**Kick-off memo: spot-welding robot arm for car-body lines**

Car plants that buy our welding cells want one robot that sets spot welds on body panels and can also handle parts. We will build a floor-mounted six-axis arm, complete with its pedestal and a weld gun. The control cabinet is a separate project.

- **Volume:** 300 a year.
- **Payload:** 60 kg at the tool flange. The flange follows ISO 9409-1-125-6-M10.
- **Reach:** wrist centre at least 1,900 mm out from the swivel axis. Swivel range at least 270°.
- **Speed:** swivel, shoulder and elbow 90°/s; wrist roll and bend 120°/s; flange 180°/s.
- **Repeatability:** back to a taught weld point within 0.5 mm.
- **Gun:** at least 2,000 N between the tips, which open at least 15 mm. The sheets' height varies by up to 5 mm in all, and the gun must not bend them.
- **Safety:** the arm holds its load when power fails. If the controller fails, the swivel, shoulder and elbow must be caught mechanically at full speed.
- **Size and mass:** foot within 1,000 mm square on the floor, cable plugs not counted; at most 1,400 kg complete.
- **Supply:** the cabinet gives 200 V AC and 8 kW on average. The cell gives 400 V for welding, air at 6 bar and cooling water at 4 bar.
- **Surroundings:** three shifts, weld spatter, dripping water.

This is middle-priced capital equipment: uptime counts for more than the last saving on a part.

We have our own machining, fabrication, sheet-metal and assembly shops. Outside suppliers cover all common casting, forging, moulding, gear-cutting, grinding, pressing, extrusion, coating and electronics work.

**Design reasoning**

## What the load asks of each axis

The arm is 1,000 mm from shoulder to elbow. The forearm is 1,220 mm long and its axis lies 65 mm above the elbow. With the lower arm leaning 65° forward and the forearm about level, the wrist centre is 906 + 1,222 = 2,128 mm from the swivel axis.

I count the 60 kg at the flange with the 35 kg gun still on, which is the harsher reading. My mass estimates are 67 kg for the elbow housing with its motors, 52 kg for forearm and wrist, 9 kg for the bend housing, 130 kg for the lower arm and 23 kg for the push rod.

- Shoulder: (223 × 0.91 + 130 × 0.36 + 23 × 0.45) × 9.81 ≈ 2,550 N m.
- Elbow: (60 × 1.40 + 35 × 1.57 + 9 × 1.25 + 52 × 0.85) × 9.81 ≈ 1,900 N m, with no credit for the motors behind it.
- Roll and bend, hand square to the load: (60 × 0.178 + 35 × 0.35) × 9.81 ≈ 225 N m.

## Keeping weight off the shoulder

| Choice | Alternative | Why it loses |
|---|---|---|
| Elbow drive on the shoulder axis, with crank and push rod | Drive at the elbow | Its 63 kg add 560 N m, and the elbow's 1,900 N m also land on the shoulder drive: nearly 5,000 N m |
| Bend and twist motors behind the elbow | Motors at the wrist | 18 kg at 1.22 m add 215 N m to the elbow and make the wrist bulky |
| No balancer | Spring or counterweight | 2,550 N m is within the drive's rating |
| Swivel harnesses as loose 5.5 mm strands | Sheathed 14 mm harnesses | At eight diameters they need a 112 mm bend radius, so a loop over 224 mm wide; the base's channel is only about 114 mm wide |

Crank and rod form a parallelogram. The rod's force runs along the lower arm, so the elbow's moment goes into the turret and not into the shoulder drive. The crank is 372 mm long. Near full reach its effective lever falls to about 190 mm, so the rod carries 1,900 / 0.19 = 10 kN. The controller must limit the angle between arm and forearm to keep the linkage 30° from its dead centres.

## Six drives from two motor sizes

| Axis | Static need | Rated torque | Available speed |
|---|---|---|---|
| Swivel | inertia only | 2,900 N m, peak 7,000 | 2,000 rpm / 129 = 93°/s |
| Shoulder | 2,550 N m | 2,900 N m | 93°/s |
| Elbow | 1,900 N m | 2,900 N m | 93°/s |
| Roll, bend | 225 N m | 265 N m | 3,000 rpm / 100 = 180°/s |
| Twist | load's offset | 137 N m | 180°/s |

The main drives are 28 N m motors on cycloidal reducers of 129:1: 28 × 129 × 0.8 ≈ 2,900 N m. Their 35 N m brakes hold 35 × 129 = 4,500 N m. The wrist uses strain wave reducers of 100:1. Twist carries 60 kg up to 137 / (60 × 9.81) = 0.23 m off its axis.

The static tilting moment on the swivel is at most 2,550 + 1,900 = 4,450 N m. On a 474 mm roller circle that is 2 × 4.45 / 0.474 = 19 kN, and the weight above adds 7.5 kN, against 150 kN static for the crossed roller ring. The two-row roll bearing sees about 1,800 N m, or 2 × 1.8 / 0.121 = 30 kN against 165 kN.

## Two shafts through a slim forearm

The bend motor turns a 30 mm tube and the twist motor a 15 mm shaft inside it, through belts and mitre gears. Needle bearings in the tube steady the shaft. In the wrist, more mitre gears and belts take both drives to the bend axis. Each line is geared down only at its end, so tube and shaft carry just a hundredth of the output torque.

The forearm tapers from 112 to 100 mm with an 8 mm wall. Where it leaves its root flare, bending is about 1,450 N m on 63,500 mm³, or 23 MPa at rest. Sand-cast A356 in temper T6 has a fatigue strength of about 60 MPa; what acceleration adds is still to be worked out.

## A gun that finds the sheet

The 76.2 mm cylinder gives 2,700 N at 6 bar. With the jaws shut its lever is 95 mm against 115 mm at the tips: 2,700 × 95 / 115 ≈ 2,230 N. The jaw turns 11°, which opens the tips by 22 mm.

Transformer, cheeks and fixed jaw rock 1° in the bracket. The fixed tip, 350 mm ahead of that pivot, can rise 6 mm to the sheet. An air piston holds the gun on its rest between welds and is vented as the gun shuts.

## Castings where shape carries load, sheet where it only covers

| Pieces | Material | Process and what it asks |
|---|---|---|
| Pedestal | S235, 30 mm plate, 100 mm square tube | Cut, sawn, welded; base seat faced afterwards |
| Base, motor adapters | Cast iron | Sand cast, 1–2° draft, seats machined |
| Swivel ring, turret, lower arm, push rod | Ductile iron | Sand cast; turret and arm cored |
| Crank; its shaft | S355; C45 | Plasma-cut and bored; turned |
| Elbow, forearm, wrist and bend housings | Aluminium A356 | Sand cast on cores, machined |
| Roll gear and pinion | 42CrMo4 | Turned, seats ground, teeth hobbed last |
| Bend tube, twist shaft | Hardened shaft steel | Sawn from ground stock, keyseats milled |
| Boxes, duct, lids | Sheet steel, 2 mm; the elbow's lid aluminium, 3 mm | Laser-cut, folded where needed |
| Stop block and pad | Cellular polyurethane | Moulded with draft |
| Gun cheeks; jaws | A356; phosphor bronze | Sand cast, joints machined |

At 300 a year patterns pay for themselves, and closed hollow sections need no long welds. Metal dies for castings this large would not pay.

Motors, reducers, bearings, belts, mitre gears, seals, transformer, cylinder and electrodes are bought.

## Cables across three moving joints

Five harnesses enter through differently sized or keyed sockets beside the base. They stand on edge in the base's channel as one woven band, which rolls in a loop of 44 mm radius as the turret swings. They end at plug-in terminals behind the turret. Wrist leads climb inside the lower arm and loop round both sides of the elbow. None of the robot's own cables passes the roll axis. The cell builder ties the gun's hoses to three bosses on the forearm.

## Building and servicing it

1. Weld and face the pedestal; bolt on base, liner and duct.
2. Fit swivel bearing, ring, reducer and motor; lower the turret over them and add its boxes.
3. Lower in the arm with its crank; fit shoulder reducers and motors from outside.
4. Pin the elbow housing; fit roll drive, shafts, forearm and wrist housing, then the push rod.
5. Build up the wrist, fit the cross motors and belts, then the gun.

Motor belts go on through a lidded window. The swivel motor can only be changed by lifting turret and arm together. That costs uptime and stays open: the motor must rise 105 mm to draw its gear out of the reducer, but the arm's barrel lies only 10 mm above it. Either the shoulder is raised by about 100 mm and the turret gets a lidded opening for the motor, or the buyer agrees to the lift, which I have yet to ask.

## Check against the brief

| Target | Verdict |
|---|---|
| 60 kg payload | Static torques met with the load's centre at the flange; castings to be load-tested |
| Reach 1,900 mm | Met: 2,128 mm |
| Swivel 270° | Met: 300° |
| Speeds | Met for each axis alone. With roll and bend also at full speed, the flange can fall to 178°/s: correcting for them takes up to 40 of its motor's rated 3,000 rpm. If the buyer needs 180°/s then too, the twist motor must be rated for 3,040 rpm |
| Repeatability 0.5 mm | **Missed with the hand square and the gun in balance**: roll gear play of 0.05 mm at 65 mm radius is 0.05 × 624 / 65 = 0.48 mm at the tips, and 0.58 mm once the housing is 10 °C warmer. Other poses to be tested |
| Tip force, opening | Opening met: 22 mm. Force is 2,230 N before friction, which may take 230 N at most: to be measured, with a larger cylinder if it takes more |
| Sheet height varying by 5 mm | Travel met: 6 mm; force on the sheet to be tested |
| Holding without power | Met: main brakes 4,500 N m against 2,550; wrist 6 × 100 = 600 N m against 225 |
| Mechanical stops | **Missed on all three axes with full load at full speed** |
| Foot 1,000 mm square | Met: 900 mm, 907 mm over the cable sockets |
| 1,400 kg | Met on estimate: 1,215 kg |
| 200 V, 8 kW average | Voltage met; average to be tested. Lifting on two axes at full speed takes (2,550 + 1,900) × 1.57 / 0.8 = 8.7 kW |
| 400 V, air at 6 bar, water at 4 bar | Transformer and cylinder are rated for the first two; the water's flow through transformer and jaws in series is not shown, and has to be calculated |
| ISO flange | Met: six M10 on 125 mm, pilot 80 mm, outside 160 mm |
| 300 a year | Processes suit it; not costed |
| Spatter, water, three shifts | Seals and covers fitted; to be tested. Life in three shifts isn't shown: it must be worked out for reducers, bearings and the rolling harness band |

The swivel's shortfall: arm and load have about 800 kg m² at full reach, and the motor's 7 kg rotor adds ½ × 7 × 0.05² × 129² ≈ 145. That makes ½ × 945 × 1.57² ≈ 1,200 J, while the stop block is estimated to take 750 J. Shoulder and elbow each swing about 400 kg m², rotor included, or 490 J. The elbow's buffers are estimated at 470 J at most. The shoulder's pad is estimated at 500 J, but the weight sinking through its 20 mm stroke, 203 mm from the axis, adds 2,550 × 0.02 / 0.203 ≈ 250 J. The shoulder's two rear buffers hold 157 cm³ of polyurethane against 265 in the elbow's larger one, so they take about 470 × 157 / 265 ≈ 280 J. A motor that still drives makes it worse: at the shoulder its peak torque and the weight press with (7,000 + 2,550) / 0.203 = 47 kN on a pad that resists with 500 / 0.02 = 25 kN on average. Until step 1 below is done, full-load trials need its switches, and lower speeds enforced outside the controller.

Other weak spots are mine too. The dog that meets the block has little margin, so the swivel ring is of ductile iron, in which the dog bends; in grey iron it could snap. The push rod comes near yield on its buffer. Both need inspection after a crash. Bronze jaws waste more weld voltage than chromium copper would; if a sum of the circuit's losses shows that the transformer's 4 V leaves too little current for the sheets, the jaws must change to that.

This is to be done next. The model that follows has none of it yet, and its release waits for both steps:

1. Give the stop block, the shoulder's pad and rear buffers and the elbow's buffers more stroke, sized to take the sinking weight as well and to keep the swivel's dog and the push rod clear of yield, and fit switches ahead of them that cut the motors' power without the controller. This costs some swing and reach; the swivel has 30° to spare, and the reach 228 mm.
2. Add a narrow spring-loaded gear beside the roll gear, and a pinion long enough for both, to hold the teeth against one flank when the gun hangs in balance. Closing the play with the eccentric sleeve would not last, as the aluminium housing opens it by about 0.01 mm for every 10 °C; repeatability has to be tested warm. Still to be worked out are the springs' torque, the narrow gear's guide on the hub, and how it is held back while the teeth are brought into mesh.

design.py (build123d, millimetres) builds the pieces and their assembly, and ends with product, the parts list, where each made piece names the folder of its shop programs. Its other words: bodies: what moves as one, the first standing still; joins: how the copies of a body hold; joints: a tree, each at 0 in the pose drawn; stops: copies that meet at the end of a range; loops: pins that close a linkage; couples: gears, screws, belts and cables; followers: pushed along until they touch; cables: drawn only; order: each copy with the way it comes from, and how far; show: about six seconds of the product at work; stands: false if it is held, hung or bolted down; mounted: what a wall, door or bench holds; yearly: how many are made in a year; spec: the ratings, loads, sizes and flows of such a product; drives: what moves each axis; tools: tool points with their payload; tolerances: datums, sizes and fits that matter, by piece. Part 1 of 6:

FILE: design.py
"""Six-axis spot-welding robot with a parallel link, on its pedestal, with a scissor weld gun."""

import math
from contextlib import contextmanager
from functools import cache, wraps

from build123d import *


# ---- Axes and pose. Each link's frame has x forward, y to the robot's left and z up.
SWIVEL, PITCH, BEND = -19, 20, -18  # turret on the base, forearm below level, tool on the forearm
SHOULDER_Z, ARM_L, FOREARM_RISE, FOREARM_L = 870, 1000, 65, 1220
CRANK_R, CRANK_ANGLE = 372, 23
TAIL_PIN = (-CRANK_R * math.cos(math.radians(CRANK_ANGLE - PITCH)), CRANK_R * math.sin(math.radians(CRANK_ANGLE - PITCH)))

# ---- Shop practice
DRAFT, STOCK, DRILL_POINT = 1, 3, 0.3
PLAY, TIGHT = 0.04, 0.025  # of a spigot, and of a bearing's pressed ring
PITCHES = {3: 0.5, 4: 0.7, 5: 0.8, 6: 1, 8: 1.25, 10: 1.5, 12: 1.75, 16: 2, 20: 2.5, 25: 1.5, 32: 1.5, 36: 1.5, 40: 1.5}
CLEAR = {3: 3.4, 5: 5.5, 6: 6.6, 8: 9, 10: 11, 12: 13.5, 16: 17.5, 20: 22}
HEAD = {3: 5.5, 5: 8.5, 6: 10, 8: 13, 10: 16, 12: 18, 16: 24, 20: 30}
SUNK = {6: 11, 8: 14, 10: 18, 12: 20, 16: 26, 20: 34}
HEX_KEY = {3: 2.5, 5: 4, 6: 5, 8: 6, 10: 8, 12: 10, 16: 14, 20: 17}
WASHER = {6: (6.4, 12, 1.6), 8: (8.4, 16, 1.6), 10: (10.5, 20, 2), 12: (13, 24, 2.5)}
RELIEF = (22, 6)  # at the mouth of a thread, where the screw stretches
SHEET, SHEET_R = 2, 2
CORD, GROOVE = 3, (4, 2.3)  # O-rings, and the width and depth of their grooves
END_FLOAT = 0.5  # behind a floating bearing
MARK_D, MARK_DEPTH = 3, 2  # two dots across a joint face each other at its zero
PX, NX, PY, NY, PZ, NZ = (1, 0, 0), (-1, 0, 0), (0, 1, 0), (0, -1, 0), (0, 0, 1), (0, 0, -1)
UP = (Align.CENTER, Align.CENTER, Align.MIN)
CENTRE = [(0, 0)]


def ring(radius, count, start=0):
    return [(radius * math.cos(a), radius * math.sin(a)) for a in (math.radians(start + 360 * k / count) for k in range(count))]


def grid(xs, ys):
    return [(x, y) for x in xs for y in ys]


def steps(start, end, count):
    return [start + (end - start) * k / count for k in range(count + 1)]


def both(size):
    return (-size, size)


def flipped(points):
    """The same pattern, seen from the other side."""
    return [(x, -y) for x, y in points]


# ---- Pedestal and base
FLOOR_W, DECK_W, PLATE_T, BEAM, BEAM_WALL = 900, 880, 30, 100, 8
PEDESTAL_H, DECK_FACING = 2 * PLATE_T + BEAM, (600, 2)  # the band that is faced for the base after welding, and how deep
BASE_Z = PEDESTAL_H - DECK_FACING[1]
SIDE_BEAM_X, SIDE_BEAM_L, DECK_HOLE, DECK_SLOT, DECK_SLOT_Y = 230, 760, 340, (300, 40), 365
ANCHORS = grid(both(400), (-280, -60, 180, 400))
BASE_W, BASE_H, FOOT_L, FOOT_H = 590, 97, 760, 35
BASE_BOLTS = grid(both(340), (-240, -90, 90, 240))
LIFTING_HOLES = grid(both(264), both(264))
EYE_BOLTS = [p for p in LIFTING_HOLES if p[1] > 0]  # the near pair is taken out once the robot stands
MASTER_DOWELS = grid(both(220), (-264,))  # with the near lifting threads they seat the mastering fixture, whose gauges meet the tool flange
BASE_RIM_D, BASE_RIM_H, TUB_D, TUB_FLOOR = 536, 124, 464, 18
STOP_X, STOP_T, STOP_W, STOP_H, STOP_FOOT, STOP_SCREWS, STOP_SUNK = 324, 50, 60, 213, (144, 83), grid((0,), both(50)), 31
STOP_BLOCK, STOP_BLOCK_R = (STOP_FOOT[0], 80, 142), 6
SWITCH_X, SWITCH_SIZE, SWITCH_SCREWS = -360, (44, 64, 66), grid((0,), both(22))
DUCT_L, DUCT_W, DUCT_H, DUCT_Y = 850, 130, 87, 372
DUCT_SCREWS, DUCT_NOTCH_X, DUCT_NOTCH = grid(both(400), both(35)), -170, (40, 40)
SOCKETS = {"Signal": (25, 12, 0), "Wrist": (32, 17, 0), "Swivel": (40, 4, 0), "Shoulder": (40, 4, 60), "Elbow": (40, 4, 120)}  # thread, pins and the key's angle
DUCT_SOCKETS, SOCKET_PLAY = (-120, -60, 0, 60, 120), 0.5
EARTH_AT, HARNESS_D, CORE_D = (200, DUCT_Y), 14, 5.5  # each harness is four loose strands
FEED_Y, FEED_SLOT = 133, (120, 20)  # in the tub's floor
TUB_CLAMP_X, TUB_CLAMP_SIZE, TUB_CLAMP_SCREWS, TUB_WAYS = -76, (30, 38, 80), grid(both(8), (19,)), (10, 25, 40, 55, 70)
LINER_D, HUB_RUN, WALL_RUN = (250, 446), 131, 219  # the harnesses' loop has a radius of 44, which is 8 strand diameters
LOOP_START, LOOP_ANGLE, LOOP_END = 180, 284, 230  # angles on the base; that of its end on the turret
LOOP_CLAMP_R, LOOP_CLAMP_L, LOOP_CLAMP_WAY, LOOP_CLAMP_SCREWS = (185, 213), 30, 203, grid((192,), both(8))  # it hangs from the swivel ring, and draws the loop
TUB_WINDOW, TUB_WINDOW_Z, TUB_LID, TUB_LID_SCREWS = (140, 44), 50, (176, 64), grid(both(79), both(20))  # the loop is looked at and greased through it
SLEW_ID, SLEW_SPLIT, SLEW_OD, SLEW_H, SLEW_Z = 430, 474, 520, 35, 260  # crossed roller ring
SLEW_OUTER_SCREWS, SLEW_INNER_SCREWS = ring(249, 16, 11.25), ring(226, 16, 11.25)

# ---- Swivel ring and turret
SKIRT_D, SKIRT_Z, BAND_Z, RING_D, RING_TOP, SWIVEL_SEAT = 558, 277, 330, 532, 425, 317
RING_UNDER, RING_DECK = SLEW_Z + SLEW_H - 5, SWIVEL_SEAT + STOCK  # as cast
DOG_R, DOG_W, DOG_TOP, DOG_ANGLE = 330, 50, 380, 20  # so far from the post its flank lies flat on the stop block
CABLE_R, CABLE_SLOT_W = 197, 26
RING_CLAMP_SIZE, RING_CLAMP_SCREWS, RING_WAYS = (30, 132, 36), grid((0,), both(58)), (36, 18, 0, -18, -36)
RING_NIPPLES, RING_NIPPLE_Z, RING_WALL = (-6, -12), 365, 18  # the swivel reducer's filler and its vent, in degrees from the front
RING_PAD, RING_PAD_TOP = (64, 4), 410  # round them: its width, and how far it stands out
SKIRT_THREADS, SKIRT_THREAD_Z = [first + step for first in (-75, -60, -45) for step in (0, 5)], 307  # pairs for the cams of the cell's zone switches
GREASE_TUBE_D, PUSH_IN_L, PUSH_IN_H = 6, 18, 11
TURRET_D, TURRET_WALL, TURRET_TOP, TURRET_FLANGE_D, TURRET_FLANGE_T = 480, 12, 866, 536, 20
TURRET_BOLT_R = 252
TURRET_BOLTS = [p for p in ring(TURRET_BOLT_R, 12) if abs(p[1]) > 1]
TURRET_DOWELS = grid(both(TURRET_BOLT_R), (0,))
CHEEK_D, CHEEK_IN, CHEEK_OUT, SCOOP_D = 376, 124, 180, 430
BOX_W, BOX_H, BOX_Z, BOX_SEAT, BOX_SCREWS = 298, 136, 572, 203, grid(both(134), both(54))
STANDOFF_L, REAR_BOX_DEPTH, REAR_BOX_H, REAR_BOX_DROP, BOX_WINDOW = 45, 130, 196, 26, (160, 90)
BOX_APRON, BOX_FLOOR_L = (106, 18), 95
BACK_FLANGE, BACK_SCREWS, EDGE_SEAL = 24, grid((13,), (-34, -110)), 2  # the screws: ahead of the box's back, and their height from BOX_Z
HATCH, HATCH_Y, HATCH_LID, HATCH_SCREWS, GASKET_T, GASKET_SQUEEZE = (230, 76), 14, (276, 108), grid((-126, 0, 126), both(46)), 2, 0.3
OUTLET_THREAD, OUTLET_CORE = 36, 30  # of the conduits' fittings, and the cored hole in a long boss
REAR_GLANDS = {32: grid(both(96), (-90,)), OUTLET_THREAD: grid(both(32), (-90,))}  # for the shoulder motors' cables, and for the wrist's conduits
STRIP_SIZE, STRIP_Y, STRIP_SCREWS = (220, 50, 62), 36, grid(both(90), (0,))
ENTRY_SIZE, ENTRY_Y, ENTRY_SCREWS, ENTRY_HOLE, BOX_EARTH = (184, 32, 6), -35, grid(both(85), (0,)), (154, 20), (127, -27)
ENTRY_WAYS = list(zip((19 * k - 66.5 for k in range(8)), (8, *[HARNESS_D] * len(SOCKETS), 15, 8)))  # place and cable
BOX_REACH, BOX_DRUM_D, CLINCH_HOLE, CLINCH_NUT_HOLE = 196, TURRET_D + 8, 4.2, 6.4
CELL_PEGS = [(-23.25, 23), (23.25, 11)]  # of its holder
CHEEK_PLUG, LIFTING_ANGLE = (152, 32), 135  # y, and degrees above the front; behind, each cheek has an M16 thread by which the turret is lifted with the arm
BOARD_SIZE, BOARD_T, BOARD_SCREWS, BOARD_STANDOFF, BOARD_PLUG = (130, 70), 1.6, grid(both(59), both(29)), 8, 50
BOARD_COVER, BOARD_COVER_SCREWS = (142, 82, 34), grid(both(78), (0,))
TURRET_SLOT, SILL_X = 72, -194  # half the width that crank and rod swing through, and the front of the sill under it
ARM_BUFFER, SHOULDER_STOP, SHOULDER_BUFFER_AT, ELBOW_STOP, CRANK_BUFFER_X = (50, 40), -53, (96, 200), -49.5, -280  # they touch at these joint angles
LINK_BUFFER, LINK_BUFFER_Z, BUFFER_STUD = (63, 85), 590, 9  # the rod meets it just past either limit of the parallel link
LINK_RIB, LINK_RIBS = (9, 30), both(18)  # two ribs cross the arm's back wall behind that buffer: thickness and height, and places beside its stud

# ---- The drive that swivel, shoulder and elbow share; z points at the motor, from the adapter's seat
RV_D, RV_BACK, RV_FRONT, RV_OUT, RV_OUT_D, RV_PILOT, RV_GRIP, RV_RATIO = 284, 12, -56, -80, 228, 100, 69, 129
RV_OUT_SCREWS, RV_CASE_SCREWS = ring(82, 8, 22.5), ring(129, 24)
RV_SEAL, CARRIER_O_RINGS = (230, 260, 15), {"Pilot O-ring": 125, "Carrier O-ring": 190}
ADAPTER_D, ADAPTER_T, ADAPTER_STEP_D, ADAPTER_STEP, ADAPTER_PAD_D, ADAPTER_H = 356, 16, 300, 26, 232, 45
ADAPTER_SCREWS, ADAPTER_JACKS = ring(164, 12), ring(164, 2, 15)
GREASE_PORTS, MOTOR_O_RING, CASE_O_RING = grid(both(106), (0,)), 125, 237
MAIN_MOTOR = dict(square=176, flange=18, body=170, length=328, cap=160, spigot=114.3, shaft=35, reach=79, screw=12, screws=ring(100, 4, 45), rotor=100, end_thread=28)
WRIST_MOTOR = dict(square=130, flange=12, body=140, length=262, cap=108, spigot=110, shaft=22, reach=57, screw=8, screws=ring(72.5, 4, 45), rotor=66, end_thread=19)
INPUT_GEAR, INPUT_NOSE, INPUT_WEB = (60, -40), (48, -60), 13  # diameter and end of its hub and of its teeth, and what its draw bolt clamps to the motor's shaft

# ---- Lower arm, crank and rod
BARREL_D, ARM_HALF, ARM_FRONT, ARM_REAR, ARM_WALL, ARM_HEEL_X, HUB_T = 340, 113, 66, (-84, -70), 9, -83, 30
FORK_FLARE, FORK_IN, FORK_OUT, FORK_FLOOR, FORK_D, FORK_PILOT = (772, 828), 102, 152, 886, 150, 25
FORK_SKIN, FORK_EDGE_R, FORK_SHOULDER_R, FORK_CROTCH_R = FORK_OUT + 3.5, 15, 55, 20  # as cast
FORK_STUB = 9  # the gate is sawn off this far above an eye's finished face
FORK_SILL = (8, 38)  # the fork's floor falls at these angles behind and in front, clear of the housing's tail and the forearm's flange through the link buffer's stroke
HAND_HOLE_D, HAND_HOLES = 110, grid((0,), steps(365, 681, 2))  # behind the cover; the webs between them keep the column shut against the swivel's twist
ARM_COVER = (180, 278, 764)
ARM_COVER_SCREWS = grid(both(79), (290, 521, 752))
OUTLET_Z, OUTLET_Y, OUTLET_D, OUTLET_RIB = (222, 856), (136, 157), 56, (160, 8)  # the rib runs down to the barrel, inside the turret's cheek
SPARE_OUTLET = (124, 762)  # y and z; it is for the cell builder's lines, and closed by a plug
FITTING_D, FITTING_H, FITTING_L, LEAD_BEND, LEAD_PITCH = 42, 26, 50, 42, 13  # two leads lie one above the other in each fitting
SIDE_THREADS, FORK_THREADS = [(-40, 282), (-5, 282), (30, 282), (-5, 296)], grid(both(42), (828,))  # on the right side, for the cell builder's hose clamps, and closed by screws
PAD_SIZE, PAD_PLATE_T, PAD_Z, PAD_SCREWS = (140, 76, 30), 3, 203, grid(both(45), (0,))
PAD_STOP, LIP_T = 66, 22  # the shoulder's angle at which the pad lands flat on the turret, and the lip that bears it
CRANK_BEARING, CRANK_SEAT_DEPTH, CRANK_T, CRANK_HUB_D, CRANK_EYE_D, CRANK_SLOT = (200, 250, 24), 36, 40, 200, 84, 58
SLOT_FOOT = (98, 75, 28)  # for the link buffer's stroke the crank's slot is this wide from so far below the axis, and runs so far ahead of it
CRANK_BACK, CRANK_FLAT = 8, (36, 240)  # the crank's upper edge; a flat under its eye, so far out at this angle, clears the cable box through its buffer's stroke
ROD_W, ROD_EYE_D, ROD_START, ROD_BOLTS = 50, 84, 55, grid((78, 164), (0,))
ROD_PLATE_W, ROD_PLATE_L, ROD_PLATE_T = 64, 272, 20
ROD_SHANK, ROD_EDGE_R = 46, 4  # as cast, between the pads for the plates and the eye
ROD_TOOLING_HOLE = (ARM_L - 65, 0)
ROD_BEARING, ROD_PIN_D, ROD_CAP_D, ROD_CAP_T = (25, 52, 37), 36, 64, 10
ROD_CAP_Y, ROD_SHIM = ROD_W / 2 + ROD_PLATE_T, (ROD_PIN_D, 45, 2)  # the pack under each cap is chosen at assembly, to leave no end play
CRANK_EDGE = [(-15, -97), (-CRANK_R - 5, 2 - CRANK_EYE_D / 2)]  # its lower one
PIVOT_SHIM, PIVOT_SEAL, PIVOT_RELIEF, PIVOT_FACE, PIVOT_CORE = (40, 50, 1), (55, 68, 8), (60, 3), 100, 56
PIVOT_BEARING, PIVOT_FLOOR, PIVOT_D, PIVOT_CAP_D, PIVOT_CAP_T, PIVOT_SCREWS = (40, 68, 19), 72, 55, 140, 16, ring(50, 6)
DOME_T, DOME_D, DOME_R, DOME_POST = 1.5, PIVOT_CAP_D + 0.8, 45, 45  # the cap over each trunnion: its sheet, and inside its skirt, its shoulder and its height over the trunnion
DOME_SKIRT = FORK_OUT + 1  # where its rim lies

# ---- Elbow housing, from the elbow axis
ELBOW_HALF, ELBOW_FRONT, ELBOW_TOP, ELBOW_REAR, ELBOW_TAIL, ELBOW_PAD = 89, 108, 310, -205, -313, 91
ELBOW_BELLY = [(-12, -88), (62, -68)]  # it fills the fork
LID_SIZE, LID_X, LID_T, LID_SCREWS = (176, 166), -80, 3, grid((-78, 0, 78), both(73))
CLAMP_AT, CLAMP_SIZE, CLAMP_SCREWS, CLAMP_WAYS = (-125, 264), (50, 70, 36), grid((0,), both(27)), both(11.5)
CONDUIT_D, SHARED_CONDUIT = 21, (34.5, 29)  # round one lead, 16.5 inside; round two, outside and inside
GREASE_AT, GREASE_PLUGS = (-135, 158), grid(both(35), (0,))
ROLL_PLUG_X, ROLL_PLUGS = 92, grid((0,), (-22, 0, 22))
ROLL_BEARING, ROLL_SPLIT, ROLL_LAND, ROLL_WAY, ROLL_X = (72, 168, 48), 121, 108, 136, 40  # two rows of rollers
ROLL_OUTER_SCREWS, ROLL_INNER_SCREWS = ring(76.5, 12, 15), ring(44.5, 12, 15)
ROLL_MODULE, ROLL_TEETH, ROLL_GEAR_X, ROLL_FACE, ROLL_BACKLASH = 2.5, 52, -95, 30, 0.05
ROLL_GEAR_BORE, ROLL_GEAR_SCREWS = 72, ring(44.5, 8, 22.5)
ROLL_MOTOR_Z, ROLL_ADAPTER_T, ADAPTER_O_RING = FOREARM_RISE + ROLL_MODULE * ROLL_TEETH - 0.07, 25, 115  # closed up to 0.05 of play in the teeth
SLEEVE_D, SLEEVE_T, SLEEVE_THROW, SLEEVE_SLOT, PINION_BEARING, PINION_SPIGOT = 136, 10, 1, (27, 7.6), (100, 125, 13), 60
GEAR_CASE_X, GEAR_CASE_HALF, TUNNEL_D, HUB_SEAL, HUB_SEAL_X = (-295, -193), 68, 68, (70, 85, 8), -112  # the rear mitre gears' own case, for 0.45 l of semi-fluid grease
CASE_PORTS, CASE_DRAIN_X = grid(both(60), (-20,)), -245  # its nipple and vent in the tail's end, and its drain
TAIL_FACE, TAIL_CAP_D, TAIL_CAP_T, TAIL_CAP_SCREWS = -311.5, 54, 4, ring(20.5, 4, 45)
TRAY_TOP, MOTOR_PLATE_T, TRAY_SCREWS = 160, 15, grid((-50,), both(25))
MOTOR_PLATE_SCREWS, BELT_TAKE_UP = [(46, 0), (-60, -60), (-60, 60), (-104, -65), (-104, 65)], 3
BELT_WINDOW_X, BELT_WINDOW, BELT_LID, BELT_LID_SCREWS, BELT_SLACK = -38, (104, 56), (120, 86), grid(both(48), both(36)), 14
TERMINAL_BOX, TERMINAL_LID_T, TERMINAL_SCREWS = (76, 118, 108), 4, grid((0,), both(20))
TERMINAL_BLOCK_X = -12
TERMINAL_ENTRY, TERMINAL_WAYS, TERMINAL_GLAND_L, TERMINAL_LID_SCREWS = 20, both(25), 14, grid(both(31), both(52))
TERMINAL_BOX_Z, MOTOR_PORT_Z, MAIN_LEAD_Z, PLUG_ENTRY = 60, 100, 200, (30, 28)

# ---- Wrist drive lines
BIG_WAVE = dict(flange=164, body=136, length=49, output=100, spigot=100, lip=2, screws=ring(75, 12), output_screws=ring(39, 8, 22.5))
ROLL_WAVE, GENERATOR_NOSE = dict(BIG_WAVE, body=127, spigot=WRIST_MOTOR["spigot"]), 5  # the nose is what its draw bolt clamps to the motor's shaft
SMALL_WAVE = dict(flange=134, body=104, length=43, output=80, spigot=80, lip=5, screws=ring(60, 12), output_screws=ring(30, 8, 22.5))
INPUT_BEARING, INPUT_BEARING_Z, BEND_DOWEL = (20, 37, 9), (-38, 2.5), (-39, 0)  # of the bend reducer
WAVE_FLANGE_T, WAVE_RATIO = 10, 100
PINION_START = ROLL_GEAR_X - ELBOW_REAR + SLEEVE_T - ROLL_WAVE["length"]
SHAFT_D, TUBE_D, TUBE_WALL, KEY_L, KEY_H = 15, 30, 6, 16, 5
KEYS = {SHAFT_D: ("Key", 5, 3, 2.3), TUBE_D: ("Low key", 8, 3.1, 2)}  # DIN 6885-1 and -3: width, depth in the shaft and in the hub
MITRE_MODULE, MITRE_TEETH, MITRE_FACE, MITRE_TOE, MITRE_BACK, MITRE_KEY, MITRE_SCREW = 2.5, 24, 13, 19, 46, 32, 36.5
CROSS_BEARING, END_BEARING, TUBE_BEARING, BEND_BEARING = (15, 35, 11), (15, 28, 7), (30, 47, 9), (80, 100, 10)
SHIM_T, SHIM_D = 1, {SHAFT_D: 21, TUBE_D: 42}  # behind every mitre gear; the pack is chosen at assembly, from the measured seats, to set the mesh
SHAFT_CLIP, TUBE_CLIP, HUB_CLIP = (14.3, 1.1, 1), (29, 1.6, 1.5), (48.2, 1.6, 1.5)  # groove, its width, and the ring's thickness
MITRE_SEAT = MITRE_BACK + SHIM_T  # from a pair's apex, as are the bearings of shaft and tube
END_SEAT, TUBE_SEAT = MITRE_SEAT + SHAFT_CLIP[2], MITRE_SEAT + TUBE_CLIP[2]
SHAFT_TAIL, TUBE_RELIEF, TUBE_LAND = 3, 0.2, 2  # the shaft behind its rear bearing; how far the tube is eased between its seats, and what stays beside them
CROSS_D, CROSS_SEAT, CROSS_FLANGE_T, CROSS_OUTER = 65, 97, 8, 82
CROSS_SEAL, SLEEVE_O_RING, SLEEVE_O_RING_Y = (15, 40, 7), 60, 76  # they keep the gears' grease off the belts
CROSS_SCREWS = [p for p in ring(39, 6) if abs(p[1]) > 1]
PULLEY_TEETH, BELT_PITCH, BELT_W, PULLEY_Y, PULLEY_L, PULLEY_HUB = 36, 5, 15, 110, 30, 10
PULLEY_HUB_D, BELT_T, MOTOR_KEY = 40, 1.75, (6, 2.8)
PULLEY_D = PULLEY_TEETH * BELT_PITCH / math.pi - 1.14
BELT_Y = PULLEY_Y + (PULLEY_HUB + PULLEY_L) / 2
LONG_BELT, SHORT_BELT = 180, 160  # between the pulleys' axes
IDLER_BEARING, IDLER_THROW, IDLERS = (20, 42, 16), 3, [(-100, 9.5), (-100, 13.5)]  # on the bend belt and on the twist belt
IDLER_SEAT = BELT_Y - IDLER_BEARING[2] / 2 - CROSS_SEAT
BEND_CROSS_X, TWIST_CROSS_X = -230, -250
TUBE_ENDS = (BEND_CROSS_X, FOREARM_L - LONG_BELT)  # where the cones of their mitre gears meet
SHAFT_ENDS = (TWIST_CROSS_X, FOREARM_L - SHORT_BELT)
NEEDLE_BEARING, NEEDLE_DEPTH, CIRCLIP_Y = (15, 21, 16), 240, CROSS_OUTER + CROSS_BEARING[2] + 0.2

# ---- Forearm, wrist and flange
ROOT_X, ROOT_T, ROOT_W, ROOT_PILOT, ROOT_BORE = 112, 18, 168, 112, 82
ROOT_SCREWS = grid(both(64), both(30)) + grid(both(30), both(64))
ROOT_FLARE = [(ROOT_X + ROOT_T, 78), (200, 64), (290, 56)]  # x and radius
ROOT_RIB = (14, 138, 280)  # its thickness, and where its slope starts and ends
ROOT_POCKET = (24, 54, 178)  # round each screw: its width, its floor's distance from the axis, and its end
FOREARM_D, FOREARM_WALL, FOREARM_BOSSES = (112, 100), 8, [(345, 66), (665, 63), (887, 60)]
TIP_X, TIP_T, TIP_SIZE, TIP_PILOT, TIP_SCREWS = 1000, 14, (150, 124), 72, grid(both(62), both(46))
WRIST_D, WRIST_IN, WRIST_OUT, WRIST_BLOCK, WRIST_REAR = 206, 72, 118, (65, 69), TIP_X - FOREARM_L
COVER_T, BULGE_W, BULGE_H, BULGE_WALL = 7, 90, 28, 4
COVER_SCREWS = grid((-208,), both(56)) + grid((-72,), both(63)) + grid((68,), both(66))
FILLER_AT, DRAIN_AT = (-170, -35), (-150, 0)
BEND_D, BEND_HALF, NOSE_X, BEND_WALL_Y, TWIST_MARK = 196, 69, 100, -34, 75
BEND_FACE_Y = BIG_WAVE["length"] - CROSS_SEAT
TWIST_FACE_X = NOSE_X + WAVE_FLANGE_T + SMALL_WAVE["length"]
FLANGE_X, FLANGE_D, FLANGE_PILOT, FLANGE_SCREWS, FLANGE_DOWEL = 178, 160, 80, ring(62.5, 6), [(0, 62.5)]  # ISO 9409-1-125-6-M10

# ---- Weld gun, from the wrist centre
TOOL_PLATE, TOOL_SPIGOT, INSULATOR, BACK_PLATE = (190, 150, 35), 5, (170, 140, 20), (170, 140, 20)
TRANSFORMER_W, TRANSFORMER_X, TRANSFORMER_Z, TRANSFORMER_R = 96, (257, 425), (-82, 60), (16, 42)  # the radii of its belly and of its back
SIDE_Y, SIDE_T = TRANSFORMER_W / 2 + 1.1, 12
BRACKET_SCREWS, SIDE_SCREWS = grid(both(72), both(45)), grid(both(SIDE_Y + SIDE_T / 2), (-35, 45))
BACK_X = FLANGE_X + TOOL_PLATE[2] + INSULATOR[2]
SIDE_X = BACK_X + BACK_PLATE[2]
TRANSFORMER_SCREWS, GUIDE_D, GUIDE_L, GUIDE_HOLE = grid((274, 350, 400), (-58,)), 10, 16, 14  # the gun rocks on the first; the second stops it upward, the third downward
EQUALISER_ANGLE, EQUALISER_Z, EQUALISER_BORE, EQUALISER_DEPTH = 1, 40, 40, 16  # the fixed tip can rise 6 to the work; an air piston of 750 N holds the gun on its rest between welds
EQUALISER_L, EQUALISER_O_RING, EQUALISER_GROOVE, AIR_PORT = 17, 34, 6.5, (30, 8)
SIDE_ARM_TOP, SIDE_ARM_R, BRACKET_HOLES = -38, 12, grid(both(40), (0,))
TRANSFORMER_TAILS, TAIL_Y, TAIL_L, MANIFOLD = [(366, 34), (372, -22)], 56, 18, (34, 292)  # the upper tail leaves a round manifold of this diameter, which starts at this x
TRANSFORMER_SUPPLIES = [(336, 8, 36), (305, -22, 14), (336, -22, 14)]  # x, z and size of its socket and its two water couplings
TRANSFORMER_LUG, JAW_LUG, LUG_PAD = (385, -20), (517, 107), 3
LUG_SIZE, LUG_HEAD, LUG_SCREWS, STRAND_D, STRANDS = (26, 38, 12), (16, 55), grid((0,), both(9.5)), 18, grid(both(9.5), (26, 45))
SHUNT_BOW, STRAND_FAN = [((385, 72, 50), (0.15, -0.15, 1)), ((424, 56, 102), (1, -0.35, 0.45))], 1.1  # slack for the cylinder's whole stroke; the outer layer of strands fans out in it
EARTH_LUG = dict(hole=6.4, width=11, thick=2, reach=20.5, tube=6.8)
JAW_T, MOVING_JAW_T, CLAW_T, CLAW_R, JAW_STOCK = 34, 28, 31, 9, 1.5  # the claws stay as cast, with round edges
GUN_CHEEK_T, CHEEK_CROWN, CHEEK_EDGE_R, CHEEK_NECK_T = 8, (30, 430), 13, 11  # under the screws' heads; the height and the radius of its crown
CHEEK_ROOT_R = 20  # where the neck runs into the belly, as the cylinder bends it at every weld
GUN_PIVOT, GUN_ROD_Z, GUN_PIN_X, CLEVIS_W, JAW_ANGLE, JAW_SLOPE = (510, 46), 143, 512, 40, 11, 8  # the line from the pivot to the shut tips falls at the last angle
TIP_REACH, SHANK_OFFSET, NOSE_REACH, NOSE_H = 115, 22, 80, 28  # from the pivot along that line, and beside it
THROAT = (42, 3)  # its inner end, measured likewise; the jaws are opposite poles, and stay apart here when the tips are dressed down
ELECTRODE_D, ELECTRODE_TIP_D = 16, 11
SHANK_D, SHANK_L, SHANK_TAPER, SHANK_BORE = 15.5, 14, 1 / 10, 9.5  # a taper to ISO 1089
SOCKET_THREAD, SOCKET_COLLAR = (20, 10, 1.5), (24, 21, 6)  # the electrode's screw-in adapter; its collar has two flats
WELL_D, WELL_DEPTH, WATER_TUBE, WATER_TUBE_DEPTH = 10, 30, (3, 4, 52), 40  # behind the nose
WATER_PORTS = (24, 45)  # so far behind the nose one meets the well, and one the tube's end
GUN_BOLTS, JAW_DOWELS = [(443, -62), (445, -38), (443, 40), (462, 6), (486, 10)], grid((441, 508), (10,))
JAW_UNDERSIDE, JAW_TOP, BARB_L, BARB_THREAD = -2, 22, 20, 6
JAW_KEEL, JAW_KEEL_RUN = -8, (530, 550)  # the fixed jaw is deepest where it leaves the cheeks, and rises to its underside between these x
CYLINDER_D, CYLINDER_X, CYLINDER_BORE, CYLINDER_STROKE = 84, (305, 438), 76.2, 25.4
CYLINDER_PIVOT, CYLINDER_PIVOT_D = (461, GUN_ROD_Z), GUIDE_D  # it rocks on its trunnions as the jaw turns
SHUT_PIN = (Vector(GUN_PIN_X, GUN_ROD_Z) - GUN_PIVOT).rotate(Axis.Z, -JAW_ANGLE) + GUN_PIVOT
GUN_STROKE = (SHUT_PIN - CYLINDER_PIVOT).length - (GUN_PIN_X - CYLINDER_PIVOT[0])
PISTON_X, PISTON_L = 365, 30


# ---- Features. Each machined one is also noted in CUTS, from which the piece's programs are written.
CUTS, _noted = {}, []


def machined(make):
    @wraps(make)
    def once(*sizes):
        _noted.append([])
        part = make(*sizes)
        CUTS[make.__name__] = _noted.pop()
        return part
    return cache(once)


def note(kind, plane, **sizes):
    _noted[-1].append(dict(kind=kind, plane=plane, **sizes))


def facing(x, y, z, normal):
    """A plane whose normal points out of the metal, at the tool."""
    return Plane((x, y, z), x_dir=PY if normal[0] else PX, z_dir=normal)


def level(z, normal=PZ):
    return facing(0, 0, z, normal)


def sides(x, y, z):
    """The right-hand and the left-hand face, y from the middle."""
    return facing(x, -y, z, NY), facing(x, y, z, PY)


def on_rim(axis, radius, angle):
    """A plane on a round face about the z of axis, this many degrees from its x."""
    return Plane(axis.location * Rot(0, 0, angle) * facing(radius, 0, 0, PX).location)


def shrunk(height):
    """What the draft takes off a cast face at this height above the parting."""
    return height * math.tan(math.radians(DRAFT))


def boss(plane, d, height, draft=0, points=CENTRE, mode=Mode.ADD):
    with Locations(plane), Locations(*points):
        if draft:
            Cone(d / 2, d / 2 - height * math.tan(math.radians(draft)), height, align=UP, mode=mode)
        else:
            Cylinder(d / 2, height, align=UP, mode=mode)


def block(xs, ys, zs, mode=Mode.ADD):
    with Locations((xs[0], ys[0], zs[0])):
        Box(xs[1] - xs[0], ys[1] - ys[0], zs[1] - zs[0], align=Align.MIN, mode=mode)


def box_corners(xs, ys):
    return [(xs[0], ys[0]), (xs[1], ys[0]), (xs[1], ys[1]), (xs[0], ys[1])]


def outline(corners, radius=0, circles=()):
    """A sketch through the corners, rounded, with circles (x, y, d) joined to it."""
    if sum(a[0] * b[1] - a[1] * b[0] for a, b in zip(corners, corners[1:] + corners[:1])) < 0:
        corners = corners[::-1]
    with BuildSketch() as shape:
        Polygon(*corners, align=None)
        if radius:
            fillet(shape.vertices(), radius)
        for x, y, d in circles:
            with Locations((x, y)):
                Circle(d / 2)
    return shape.sketch


def contour(corners):
    """A sketch through the corners (x, y, radius), each with a round of its own."""
    with BuildSketch() as shape:
        add(outline([corner[:2] for corner in corners]))
        for x, y, radius in corners:
            if radius:
                fillet(shape.vertices().sort_by_distance((x, y))[0], radius)
    return shape.sketch


def drafted(plane, sketch, depth, draft=DRAFT, two_ways=True):
    """The sketch drawn out from the parting plane, with draft."""
    with BuildPart() as body:
        extrude(plane * sketch, amount=depth, both=two_ways, taper=draft)
    return body.part


def blend(body, radius, where=lambda point: True):
    """Fillets the inside corners of a casting."""
    solid, faces = body.part.solid(), {}
    for face in solid.faces():
        for edge in face.edges():
            faces.setdefault(edge, []).append(face)

    def hollow(point, pair):
        a, b = (face.normal_at(point) for face in pair)
        return a.dot(b) < 0.95 and solid.is_inside(point + (a - b).normalized() * 0.2)
    fillet([edge for edge, pair in faces.items() if len(pair) == 2 and where(edge @ 0.5) and hollow(edge @ 0.5, pair)], radius)


def revolved(profile, mode=Mode.ADD):
    revolve(Plane.XZ * outline(profile), Axis.Z, mode=mode)


def turned(start, outside, inside=(), edge=0.5, eased=()):
    """A piece turned about z from steps (diameter, up to z), with every outer corner chamfered, and the inner corners (diameter, z) in eased."""
    def steps(rows):
        ends = [start, *(z for _, z in rows)]
        return [(d / 2, z) for (d, _), *pair in zip(rows, ends, ends[1:]) for z in pair]
    corners, profile = steps(outside) + steps(inside or [(0, outside[-1][1])])[::-1], []
    for a, b, c in zip(corners[-1:] + corners, corners, corners[1:] + corners[:1]):
        a, b, c = Vector(a), Vector(b), Vector(c)
        sharp = b.X > 0 and ((b - a).cross(c - b).Z > 0 or (2 * b.X, b.Y) in eased) and edge
        size = min(edge, (a - b).length / 2.5, (c - b).length / 2.5)
        profile += [(p.X, p.Y) for p in ([b + (n - b).normalized() * size for n in (a, c)] if sharp else [b])]
    revolved(profile)
    note("turn", Plane.XY, profile=profile)


def inner_groove(z, d, width):
    boss(level(z), d, width, mode=Mode.SUBTRACT)
    note("groove", Plane.XY, z=z, d=d, width=width, inside=True)


def outer_groove(z, d, width):
    revolved(box_corners((d / 2, d / 2 + 5), (z, z + width)), Mode.SUBTRACT)
    note("groove", Plane.XY, z=z, d=d, width=width, inside=False)


def faced(plane, length, width, stock=STOCK, walled=False):
    """Face milling of all that stands above the plane; walled: metal stays on both long sides."""
    with Locations(plane):
        Box(length, width, stock + 1, align=UP, mode=Mode.SUBTRACT)
    note("face", plane, length=length, width=width, stock=stock, walled=walled)


def recess(plane, d, depth, cored=0, island=0, stock=0, fit=False):
    """A round recess. cored: what is open before; island: a spigot that stays; stock: metal above the plane; fit: a finished seat with a lead-in."""
    with BuildPart(mode=Mode.PRIVATE) as cutter:
        boss(plane.offset(-depth), d, depth + stock + 1)
        if island:
            boss(plane.offset(-depth), island, depth + stock + 1, mode=Mode.SUBTRACT)
        elif fit:
            boss(plane.offset(-0.6), d, stock + 1.6, draft=-45)
    add(cutter.part, mode=Mode.SUBTRACT)
    note("recess", plane, d=d, depth=depth, cored=cored, island=island, stock=stock, fit=fit)


def pocket(plane, length, width, radius, depth):
    with BuildSketch(plane, mode=Mode.PRIVATE) as shape:
        SlotOverall(length, width) if width == 2 * radius else RectangleRounded(length, width, radius)
    extrude(shape.sketch, amount=-depth, mode=Mode.SUBTRACT)
    note("pocket", plane, length=length, width=width, radius=radius, depth=depth)


def o_ring_groove(plane, bore):
    width, depth = GROOVE
    with BuildPart(mode=Mode.PRIVATE) as cutter:
        boss(plane.offset(-depth), bore + CORD + width, depth)
        boss(plane.offset(-depth), bore + CORD - width, depth, mode=Mode.SUBTRACT)
    add(cutter.part, mode=Mode.SUBTRACT)
    note("ring_groove", plane, d=bore + CORD, width=width, depth=depth)


def dowel_slot(plane):
    """It holds a dowel across the line to the other register, and leaves it free along that line."""
    pocket(plane, 12, 10 + PLAY, 5 + PLAY / 2, 14)


def undercut(plane, d, outside_d, width):
    """The back of a flange, cut from its rim with a disc."""
    with BuildPart(mode=Mode.PRIVATE) as cutter:
        boss(plane.offset(-width), outside_d + 2, width)
        boss(plane.offset(-width), d, width, mode=Mode.SUBTRACT)
    add(cutter.part, mode=Mode.SUBTRACT)
    note("undercut", plane, d=d, outside_d=outside_d, width=width)


def drilled(plane, points, d, depth, kind="drill", stock=0, through=False):
    """kind: drill (through), ream, or sink (a flat-bottomed counterbore or spot face)."""
    boss(plane.offset(-depth), d, depth + stock + 0.5, points=points, mode=Mode.SUBTRACT)
    note(kind, plane, points=points, d=d, depth=depth, stock=stock, through=through)


def blind(plane, points, d, depth):
    boss(plane.offset(-depth), d, depth + 1, points=points, mode=Mode.SUBTRACT)
    note("drill", plane, points=points, d=d, depth=depth - 0.5, stock=0, through=False)


def drill_point(plane, d, depth):
    """The cone that a drill leaves beyond its full diameter."""
    with Locations(plane.offset(-depth - DRILL_POINT * d)):
        Cone(0, d / 2, DRILL_POINT * d, align=UP, mode=Mode.SUBTRACT)


def zero_mark(plane):
    blind(plane, CENTRE, MARK_D, MARK_DEPTH)


def bolted(plane, points, size, depth, sunk=0, stock=0):
    """Clearance holes, with counterbores if sunk."""
    drilled(plane, points, CLEAR[size], depth, stock=stock)
    if sunk or stock:
        drilled(plane, points, SUNK[size], sunk, "sink", stock)


def tapped(plane, points, size, depth, through=False, stock=0, drill=0, pitch=0):
    pitch = pitch or PITCHES[size]
    boss(plane.offset(-depth), size, depth + stock + 0.5, points=points, mode=Mode.SUBTRACT)
    drill = depth if through else drill or depth + 2 * pitch
    if not through:
        boss(plane.offset(-drill), size - pitch, drill, points=points, mode=Mode.SUBTRACT)
    note("tap", plane, points=points, size=size, pitch=pitch, depth=depth, drill=drill, through=through, stock=stock)


def relieved(plane, points):
    """Drilled with the pilot holes, before the face is milled."""
    d, depth = RELIEF
    boss(plane.offset(-depth), d, depth + 1, points=points, mode=Mode.SUBTRACT)
    boss(Plane(plane.offset(-depth).location * Rot(180, 0, 0)), d, 5, 59, [(x, -y) for x, y in points], Mode.SUBTRACT)


def channel(plane, across, depth, length):
    """Sheet folded up on two sides; the plane lies across the bends, and its x on the outside."""
    with BuildSketch(plane, mode=Mode.PRIVATE) as section:
        with Locations((0, depth)):
            RectangleRounded(across, 2 * depth, SHEET + SHEET_R)
            RectangleRounded(across - 2 * SHEET, 2 * (depth - SHEET), SHEET_R, mode=Mode.SUBTRACT)
            Rectangle(across + 2, depth + 1, align=(Align.CENTER, Align.MIN), mode=Mode.SUBTRACT)
    extrude(section.sketch, amount=length / 2, both=True)


def folded_tray(length, width, depth):
    """Sheet folded up on four sides, its outside on z = 0."""
    bends = 2 * (SHEET + SHEET_R)
    channel(Plane.XZ, length, depth, width - bends)
    channel(Plane.YZ, width, depth, length - bends)


def window(plane, size, radius, depth):
    extrude(plane * outline(box_corners(both(size[0] / 2), both(size[1] / 2)), radius), amount=depth, mode=Mode.SUBTRACT)


def flat_cover(size, radius, thick, screws, hole):
    extrude(outline(box_corners(both(size[0] / 2), both(size[1] / 2)), radius), amount=thick)
    boss(level(0), hole, thick, points=screws, mode=Mode.SUBTRACT)


def gear_teeth(z):
    """The involute teeth of the roll pair, one of them on +x."""
    pitch = ROLL_MODULE * ROLL_TEETH / 2
    base, root, tip = pitch * math.cos(math.radians(20)), pitch - 1.25 * ROLL_MODULE, pitch + ROLL_MODULE + 0.5
    involute = lambda r: math.tan(math.acos(base / r)) - math.acos(base / r)
    half = lambda r: (math.pi * ROLL_MODULE + 2 * ROLL_BACKLASH) / (4 * pitch) - involute(pitch) + involute(r)
    flank = [(root, half(root + 0.9) - 0.45 / root)] + [(r, half(r)) for r in (root + 0.9, pitch - 1.1, pitch, pitch + 1.5, tip)]
    with BuildSketch(level(z - 1), mode=Mode.PRIVATE) as gap:
        with BuildLine():
            left, right = ([(r * math.cos(a), side * r * math.sin(a)) for r, a in flank] for side in (1, -1))
            Spline(*left[1:])
            Spline(*right[1:])
            Line(left[-1], right[-1])
            Polyline(left[1], left[0], right[0], right[1])
        make_face()
    with PolarLocations(0, ROLL_TEETH, 180 / ROLL_TEETH):
        add(Solid.extrude(gap.sketch.face(), (0, 0, ROLL_FACE + 2)), mode=Mode.SUBTRACT)


# ======== Pedestal and base
@machined
def make_floor_plate():
    with BuildPart() as plate:
        Box(FLOOR_W, FLOOR_W, PLATE_T, align=UP)
        drilled(level(PLATE_T), ANCHORS, 25, PLATE_T)
    return plate.part


def deck_blank():
    """The harnesses dive through the slot under the duct, and rise through the hole under the base."""
    with BuildSketch() as blank:
        Rectangle(DECK_W, DECK_W)
        Circle(DECK_HOLE / 2, mode=Mode.SUBTRACT)
        with Locations((0, DECK_SLOT_Y)):
            SlotOverall(*DECK_SLOT, mode=Mode.SUBTRACT)
    return blank.sketch


@machined
def make_deck_plate():
    with BuildPart() as plate:
        extrude(deck_blank(), amount=PLATE_T)
        tapped(level(PLATE_T), BASE_BOLTS, 20, PLATE_T, through=True)
        tapped(facing(0, DUCT_Y, PLATE_T, PZ), DUCT_SCREWS, 6, 18)
        tapped(level(PLATE_T), [EARTH_AT], 6, 18)
        faced(level(PLATE_T - DECK_FACING[1]), DECK_W + 4, *DECK_FACING, walled=True)
    return plate.part


def beam(length):
    with BuildPart() as tube:
        with BuildSketch(Plane.YZ):
            RectangleRounded(BEAM, BEAM, 2 * BEAM_WALL)
            RectangleRounded(BEAM - 2 * BEAM_WALL, BEAM - 2 * BEAM_WALL, BEAM_WALL, mode=Mode.SUBTRACT)
        extrude(amount=length / 2, both=True)
    return tube.part


@cache
def make_front_beam():
    return beam(DECK_W)


@cache
def make_side_beam():
    return beam(SIDE_BEAM_L)


@cache
def base_outside():
    foot = level(-STOCK)
    with BuildPart() as body:
        add(drafted(foot, outline(box_corners(both(BASE_W / 2), both(BASE_W / 2)), 40), BASE_H + STOCK, two_ways=False))
        fillet(body.edges().group_by(Axis.Z)[-1], 6)
        add(drafted(foot, outline(box_corners(both(FOOT_L / 2), both(BASE_W / 2 - 12)), 30), FOOT_H + 2 * STOCK, two_ways=False))
        boss(level(BASE_H - 5), BASE_RIM_D + 1, BASE_RIM_H - BASE_H + 5, DRAFT)
        hub, seat = SWIVEL_SEAT + RV_OUT - BASE_Z + STOCK, SLEW_Z - BASE_Z + STOCK
        revolved([(0, hub), (RV_OUT_D / 2 + 2, hub), (RV_OUT_D / 2 + 4, TUB_FLOOR + 4), (RV_OUT_D / 2 + 8, TUB_FLOOR), (TUB_D / 2 - 4, TUB_FLOOR), (TUB_D / 2, TUB_FLOOR + 4),
                  (TUB_D / 2 + 2, seat), (SLEW_OD / 2 - 3, seat), (SLEW_OD / 2 - 2.4, BASE_RIM_H + 1), (0, BASE_RIM_H + 1)], Mode.SUBTRACT)
        blend(body, 4)
    return body.part


@cache
def base_room():
    """Hollows under the corners and the hub, and the cable way up into the tub."""
    with BuildPart() as core:
        extrude(level(-STOCK) * outline(box_corners(both(BASE_W / 2 - 14), both(BASE_W / 2 - 14)), 30), amount=BASE_H - 18)
        boss(level(-STOCK), TUB_D + 30, BASE_H, mode=Mode.SUBTRACT)
        boss(level(-STOCK), RV_OUT_D - 34, 45, 3)
        add(drafted(facing(0, FEED_Y, -STOCK, PZ), outline(box_corners(both(FEED_SLOT[0] / 2), both(FEED_SLOT[1] / 2)), 8), TUB_FLOOR + STOCK + 1, two_ways=False))
        add(drafted(level(-STOCK, NZ), outline(box_corners(both(BASE_W / 2 - 6), both(BASE_W / 2 + 40)), 20), 30, two_ways=False))
        way_in = Solid.extrude((tub_window().offset(5) * outline(box_corners(both(TUB_WINDOW[0] / 2), both(TUB_WINDOW[1] / 2)), 8)).face(), (0, 90, 0))
        its_print = drafted(level(-STOCK), outline(box_corners(both(TUB_WINDOW[0] / 2 + 4), (-BASE_W / 2 - 30, 5 - BASE_W / 2)), 3), TUB_WINDOW_Z + TUB_WINDOW[1] / 2 + 6, two_ways=False)
        add([way_in & base_outside(), its_print - base_outside()])
    return core.part


def tub_window():
    """On the base's near wall, whose draft it follows."""
    return Plane(Pos(0, shrunk(TUB_WINDOW_Z + STOCK) - BASE_W / 2, TUB_WINDOW_Z) * Rot(90 - DRAFT, 0, 0))


def liner_screws():
    """Those of the harnesses' clamp."""
    return [(TUB_CLAMP_X + x, FEED_Y + y) for x, y in TUB_CLAMP_SCREWS]

@machined
def make_base():
    seat, hub = SLEW_Z - BASE_Z, SWIVEL_SEAT + RV_OUT - BASE_Z
    with BuildPart() as base:
        add(base_outside())
        add(base_room(), mode=Mode.SUBTRACT)
        faced(level(0, NZ), FOOT_L + 4, BASE_W + 4)
        recess(level(BASE_RIM_H), SLEW_OD + PLAY, BASE_RIM_H - seat, cored=TUB_D, fit=True)
        recess(level(seat), SLEW_SPLIT + 4, 3, cored=TUB_D)
        tapped(level(seat), SLEW_OUTER_SCREWS, 10, 17)
        recess(level(hub), RV_OUT_D + 12, 0, stock=STOCK)
        recess(level(hub), RV_PILOT + 1, 7)  # the carrier takes its centre from the reducer's case, and is screwed down where it runs free
        tapped(level(hub), RV_OUT_SCREWS, 16, 24)
        tapped(level(TUB_FLOOR), liner_screws(), 6, 12)
        tapped(tub_window(), TUB_LID_SCREWS, 6, 15, through=True)
        bolted(level(FOOT_H), BASE_BOLTS, 20, FOOT_H, stock=STOCK)
        drilled(level(BASE_H), LIFTING_HOLES, 38, 2, "sink")
        tapped(level(BASE_H), LIFTING_HOLES, 16, 21, through=True)
        drilled(level(BASE_H), MASTER_DOWELS, 10, 14, "ream")
        pocket(facing(STOP_X + 20, 0, FOOT_H + STOCK, PZ).rotated((0, 0, 90)), STOP_FOOT[0] + 24, STOP_T + 42, 10, STOCK)
        tapped(facing(STOP_X, 0, FOOT_H, PZ), STOP_SCREWS, 20, FOOT_H, through=True)
        drilled(facing(SWITCH_X, 0, FOOT_H, PZ), SWITCH_SCREWS, 18, 0, "sink", STOCK)
        tapped(facing(SWITCH_X, 0, FOOT_H, PZ), SWITCH_SCREWS, 6, 12)
    return base.part


@cache
def make_tub_liner():
    with BuildPart() as liner:
        annulus(0, *LINER_D, SHEET)
        window(facing(0, FEED_Y - FEED_SLOT[1], 0, PZ), (FEED_SLOT[0] + 4, 3 * FEED_SLOT[1] + 4), 6, SHEET)
        boss(level(0), CLEAR[6], SHEET, points=liner_screws(), mode=Mode.SUBTRACT)
    return liner.part


@cache
def make_tub_lid():
    with BuildPart() as lid:
        flat_cover(TUB_LID, 6, SHEET, TUB_LID_SCREWS, CLEAR[6])
    return lid.part


def swivel_stop_blank():
    """y is up; the foot lies along the blow, and has stock below."""
    half = [(STOP_FOOT[0] / 2, -STOCK), (STOP_FOOT[0] / 2, STOP_FOOT[1]), (STOP_W / 2, STOP_FOOT[1]), (STOP_W / 2, STOP_H)]
    with BuildSketch() as blank:
        add(outline(half + [(-x, y) for x, y in half[::-1]]))
        fillet(blank.vertices().group_by(Axis.Y)[-1], 10)
        fillet([corner for corner in blank.vertices() if abs(corner.X) < STOP_W / 2 + 1 and corner.Y < STOP_FOOT[1] + 1], 2.5)
    return blank.sketch


@machined
def make_swivel_stop():
    screws = [(y, x) for x, y in STOP_SCREWS]
    with BuildPart() as post:
        extrude(swivel_stop_blank(), amount=STOP_T / 2, both=True)
        faced(level(0, NY), STOP_FOOT[0] + 4, STOP_T + 4)
        bolted(level(0, NY), screws, 20, STOP_FOOT[1])
        drilled(facing(0, STOP_FOOT[1], 0, PY), screws, SUNK[20], STOP_SUNK, "sink")
    return post.part


@cache
def make_stop_block():
    width, thick, height = STOP_BLOCK
    with BuildPart() as buffer:
        add(drafted(Plane.XY, outline(box_corners(both(width / 2), both(thick / 2)), STOP_BLOCK_R + 3), height, 0.6, two_ways=False))
        fillet(buffer.edges().group_by(Axis.Z)[-1], STOP_BLOCK_R)
        add(drafted(Plane.XY, outline(box_corners(both(STOP_W / 2), both(STOP_T / 2)), 2), STOP_H - STOP_FOOT[1], 0.6, two_ways=False), mode=Mode.SUBTRACT)
    return buffer.part


@cache
def make_connector_duct():
    """z points down from its top."""
    with BuildPart() as duct:
        folded_tray(DUCT_L, DUCT_W, DUCT_H)
        boss(level(0), CLEAR[6], SHEET, points=DUCT_SCREWS, mode=Mode.SUBTRACT)
        for x, (d, *_) in zip(DUCT_SOCKETS, SOCKETS.values()):
            boss(facing(x, -DUCT_W / 2, DUCT_H / 2, PY), d + SOCKET_PLAY, SHEET, mode=Mode.SUBTRACT)
        boss(facing(EARTH_AT[0], -DUCT_W / 2, DUCT_H / 2, PY), CLEAR[6], SHEET, mode=Mode.SUBTRACT)  # the earth stud, on bare metal
        block([DUCT_NOTCH_X + x for x in both(DUCT_NOTCH[0] / 2)], (DUCT_W / 2 - 3, DUCT_W / 2), (DUCT_H - DUCT_NOTCH[1], DUCT_H), Mode.SUBTRACT)
    return duct.part


# ======== Swivel ring and turret
def dog_head():
    """Its flanks flare out beyond the skirt."""
    neck = SKIRT_D / 2 + 2
    half = [(6 - neck, DOG_W / 2 - 2), (-DOG_R, DOG_W / 2 + 1 + (DOG_R - neck) * math.tan(math.radians(DOG_ANGLE)))]
    return outline(half + flipped(half[::-1]), 3)


@cache
def swivel_ring_outside():
    under, deck, top, wall = RING_UNDER, RING_DECK, RING_TOP + STOCK, RING_D / 2
    with BuildPart() as body:
        revolved([(RV_D / 2 - 4, under), (BASE_RIM_D / 2 + 3, under), (BASE_RIM_D / 2 + 3.5, SKIRT_Z), (SKIRT_D / 2 - 0.3, SKIRT_Z), (SKIRT_D / 2, under), (SKIRT_D / 2 - 0.8, BAND_Z - 3),
                  (SKIRT_D / 2 - 4, BAND_Z), (wall + 3, BAND_Z + 2), (wall + 1, BAND_Z + 5), (wall - 0.8, top), (wall - 12, top), (wall - 14, deck + 4), (wall - 18, deck), (RV_D / 2 - 3.3, deck)])
        boss(level(under), 28, top - under, DRAFT, ring(TURRET_BOLT_R - 2, 12))
        add(drafted(level(under), outline(box_corners((10 - DOG_R, 6 - wall), both(DOG_W / 2)), 5), DOG_TOP - under, two_ways=False))
        with BuildSketch(level(under), mode=Mode.PRIVATE) as slot:  # the cables rise through here
            with Locations((-CABLE_R, 0)):
                SlotCenterToCenter(RING_WAYS[0] - RING_WAYS[-1], CABLE_SLOT_W, 90)
        extrude(slot.sketch, amount=deck - under + 1, dir=PZ, taper=-2, mode=Mode.SUBTRACT)
        blend(body, 2.2)
        pad = Rot(0, 0, sum(RING_NIPPLES) / 2) * outline(box_corners((wall - 8, wall + 12), both(RING_PAD[0] / 2)))
        high = RING_PAD_TOP - under
        add(drafted(level(under), pad, high, two_ways=False) & Solid.make_cone(wall + RING_PAD[1] + 1.5, wall + RING_PAD[1] + 1.5 - shrunk(high), high, level(under)))
        add(drafted(level(under), dog_head(), DOG_TOP - under, two_ways=False))
        add(drafted(level(under, NZ), dog_head(), under - SKIRT_Z - 1, two_ways=False))
    return body.part


def ring_clamp():
    """The seat of the clamp over the slot through which the cables rise."""
    return facing(-CABLE_R, 0, SWIVEL_SEAT + STOCK, PZ)


def loop_clamp():
    """On the ring's deck; x points at the clamp that hangs under it."""
    return level(RING_DECK).rotated((0, 0, LOOP_END))


def ring_nipples():
    return [on_rim(level(RING_NIPPLE_Z), RING_D / 2 + RING_PAD[1] + 0.5, angle) for angle in RING_NIPPLES]


@machined
def make_swivel_ring():
    under = SLEW_Z + SLEW_H
    with BuildPart() as part:
        add(swivel_ring_outside())
        recess(level(under, NZ), BASE_RIM_D + 4, 0, island=SLEW_ID - PLAY, stock=5)
        faced(level(RING_TOP), RING_D + 4, RING_D + 4)
        recess(level(SWIVEL_SEAT), ADAPTER_D + 4, 0, cored=RV_D - 10, stock=STOCK)
        recess(level(SWIVEL_SEAT), RV_D + PLAY, SWIVEL_SEAT - under + 5, cored=RV_D - 10, fit=True)
        tapped(level(SWIVEL_SEAT), ADAPTER_SCREWS, 12, SWIVEL_SEAT - under + 5, through=True)
        bolted(level(SWIVEL_SEAT), SLEW_INNER_SCREWS, 10, SWIVEL_SEAT - under, stock=STOCK)
        tapped(ring_clamp(), RING_CLAMP_SCREWS, 6, 12)
        bolted(loop_clamp(), LOOP_CLAMP_SCREWS, 6, RING_DECK - RING_UNDER, sunk=1)
        for angle in SKIRT_THREADS:
            tapped(on_rim(level(SKIRT_THREAD_Z), SKIRT_D / 2 - 0.3, angle), CENTRE, 6, 10)
        tapped(level(RING_TOP), TURRET_BOLTS, 12, 24)
        drilled(level(RING_TOP), TURRET_DOWELS, 10, 14, "ream")
        for seat in ring_nipples():
            tapped(seat, CENTRE, 6, RING_WALL + 1, through=True)
    return part.part


def crank_buffer_seat():
    """On the crank's lower edge."""
    hub, eye = (Vector(corner) for corner in CRANK_EDGE)
    return Plane(hub + (eye - hub) * (CRANK_BUFFER_X - hub.X) / (eye.X - hub.X), x_dir=hub - eye, z_dir=(eye - hub).rotate(Axis.Z, 90))


def sill_line():
    """Side view of the face on which the crank's buffer lands."""
    landing = Plane(Pos(0, SHOULDER_Z) * Rot(0, 0, -CRANK_ANGLE - ELBOW_STOP) * crank_buffer_seat().offset(ARM_BUFFER[1]).location)
    return [tuple(landing.from_local_coords((x, 0)))[:2] for x in (-80, 120)]


def pad_landing(along, off=0):
    """Side view of the slope on which the lower arm's pad lands: a point so far up the arm from the pad's middle, and so far off the slope."""
    spot = (Pos(0, 0, SHOULDER_Z) * Rot(0, PAD_STOP, 0) * Pos(ARM_FRONT + PAD_PLATE_T + PAD_SIZE[2] - off, 0, PAD_Z + along)).position
    return spot.X, spot.Z


def shoulder_buffer_seat(side):
    """On the rear ledge, whose draft it follows; the lower arm's heel lands on the buffer."""
    y, z = SHOULDER_BUFFER_AT
    return Plane(Pos(0, 0, SHOULDER_Z) * Rot(0, SHOULDER_STOP, 0) * Pos(ARM_HEEL_X - ARM_BUFFER[1], side * y, z) * Rot(0, 0, side * DRAFT) * level(0, PX).location)


@cache
def turret_outside():
    def between(low, high):
        return drafted(Plane.XZ, outline(box_corners(both(300), (low, high))), 280)
    foot = RING_TOP - 5.9
    with BuildPart() as body:
        add(Solid.make_cylinder(TURRET_D / 2, 500, level(400)) & between(foot, TURRET_TOP))
        add(Solid.make_cylinder(TURRET_FLANGE_D / 2, 100, level(400)) & between(foot, RING_TOP + TURRET_FLANGE_T + 6.5))
        for face, middle in zip(sides(0, CHEEK_OUT + STOCK, SHOULDER_Z), sides(0, 0, SHOULDER_Z)):
            boss(face, SCOOP_D, 70, -35, mode=Mode.SUBTRACT)
            boss(middle, CHEEK_D, CHEEK_OUT + STOCK, DRAFT)
        add(drafted(Plane.XZ, outline(box_corners(both(BOX_SEAT + 4.5), (BOX_Z - 65, BOX_Z + 65)), 6), BOX_W / 2 - 4))
        ledge = [(205, 645), (244, 645), (244, 806), (276, 866), (272, 890), (226, TURRET_TOP + 1), (205, TURRET_TOP - 6)]  # the core gives it its slope
        blend(body, 4, lambda point: point.Z > BOX_Z - 70)
        add(drafted(Plane.XZ, outline(ledge, 3), 80))
        slope = [shoulder_buffer_seat(1).from_local_coords((-SHOULDER_BUFFER_AT[0], y)) for y in both(ARM_BUFFER[0] / 2 + 6)]
        rear_ledge = [(-200, 860), *((p.X, p.Z) for p in slope), (-262, 900), (-216, 800), (-200, 800)]
        add(drafted(Plane.XZ, outline(rear_ledge, 3), CHEEK_IN - 2))
    return body.part
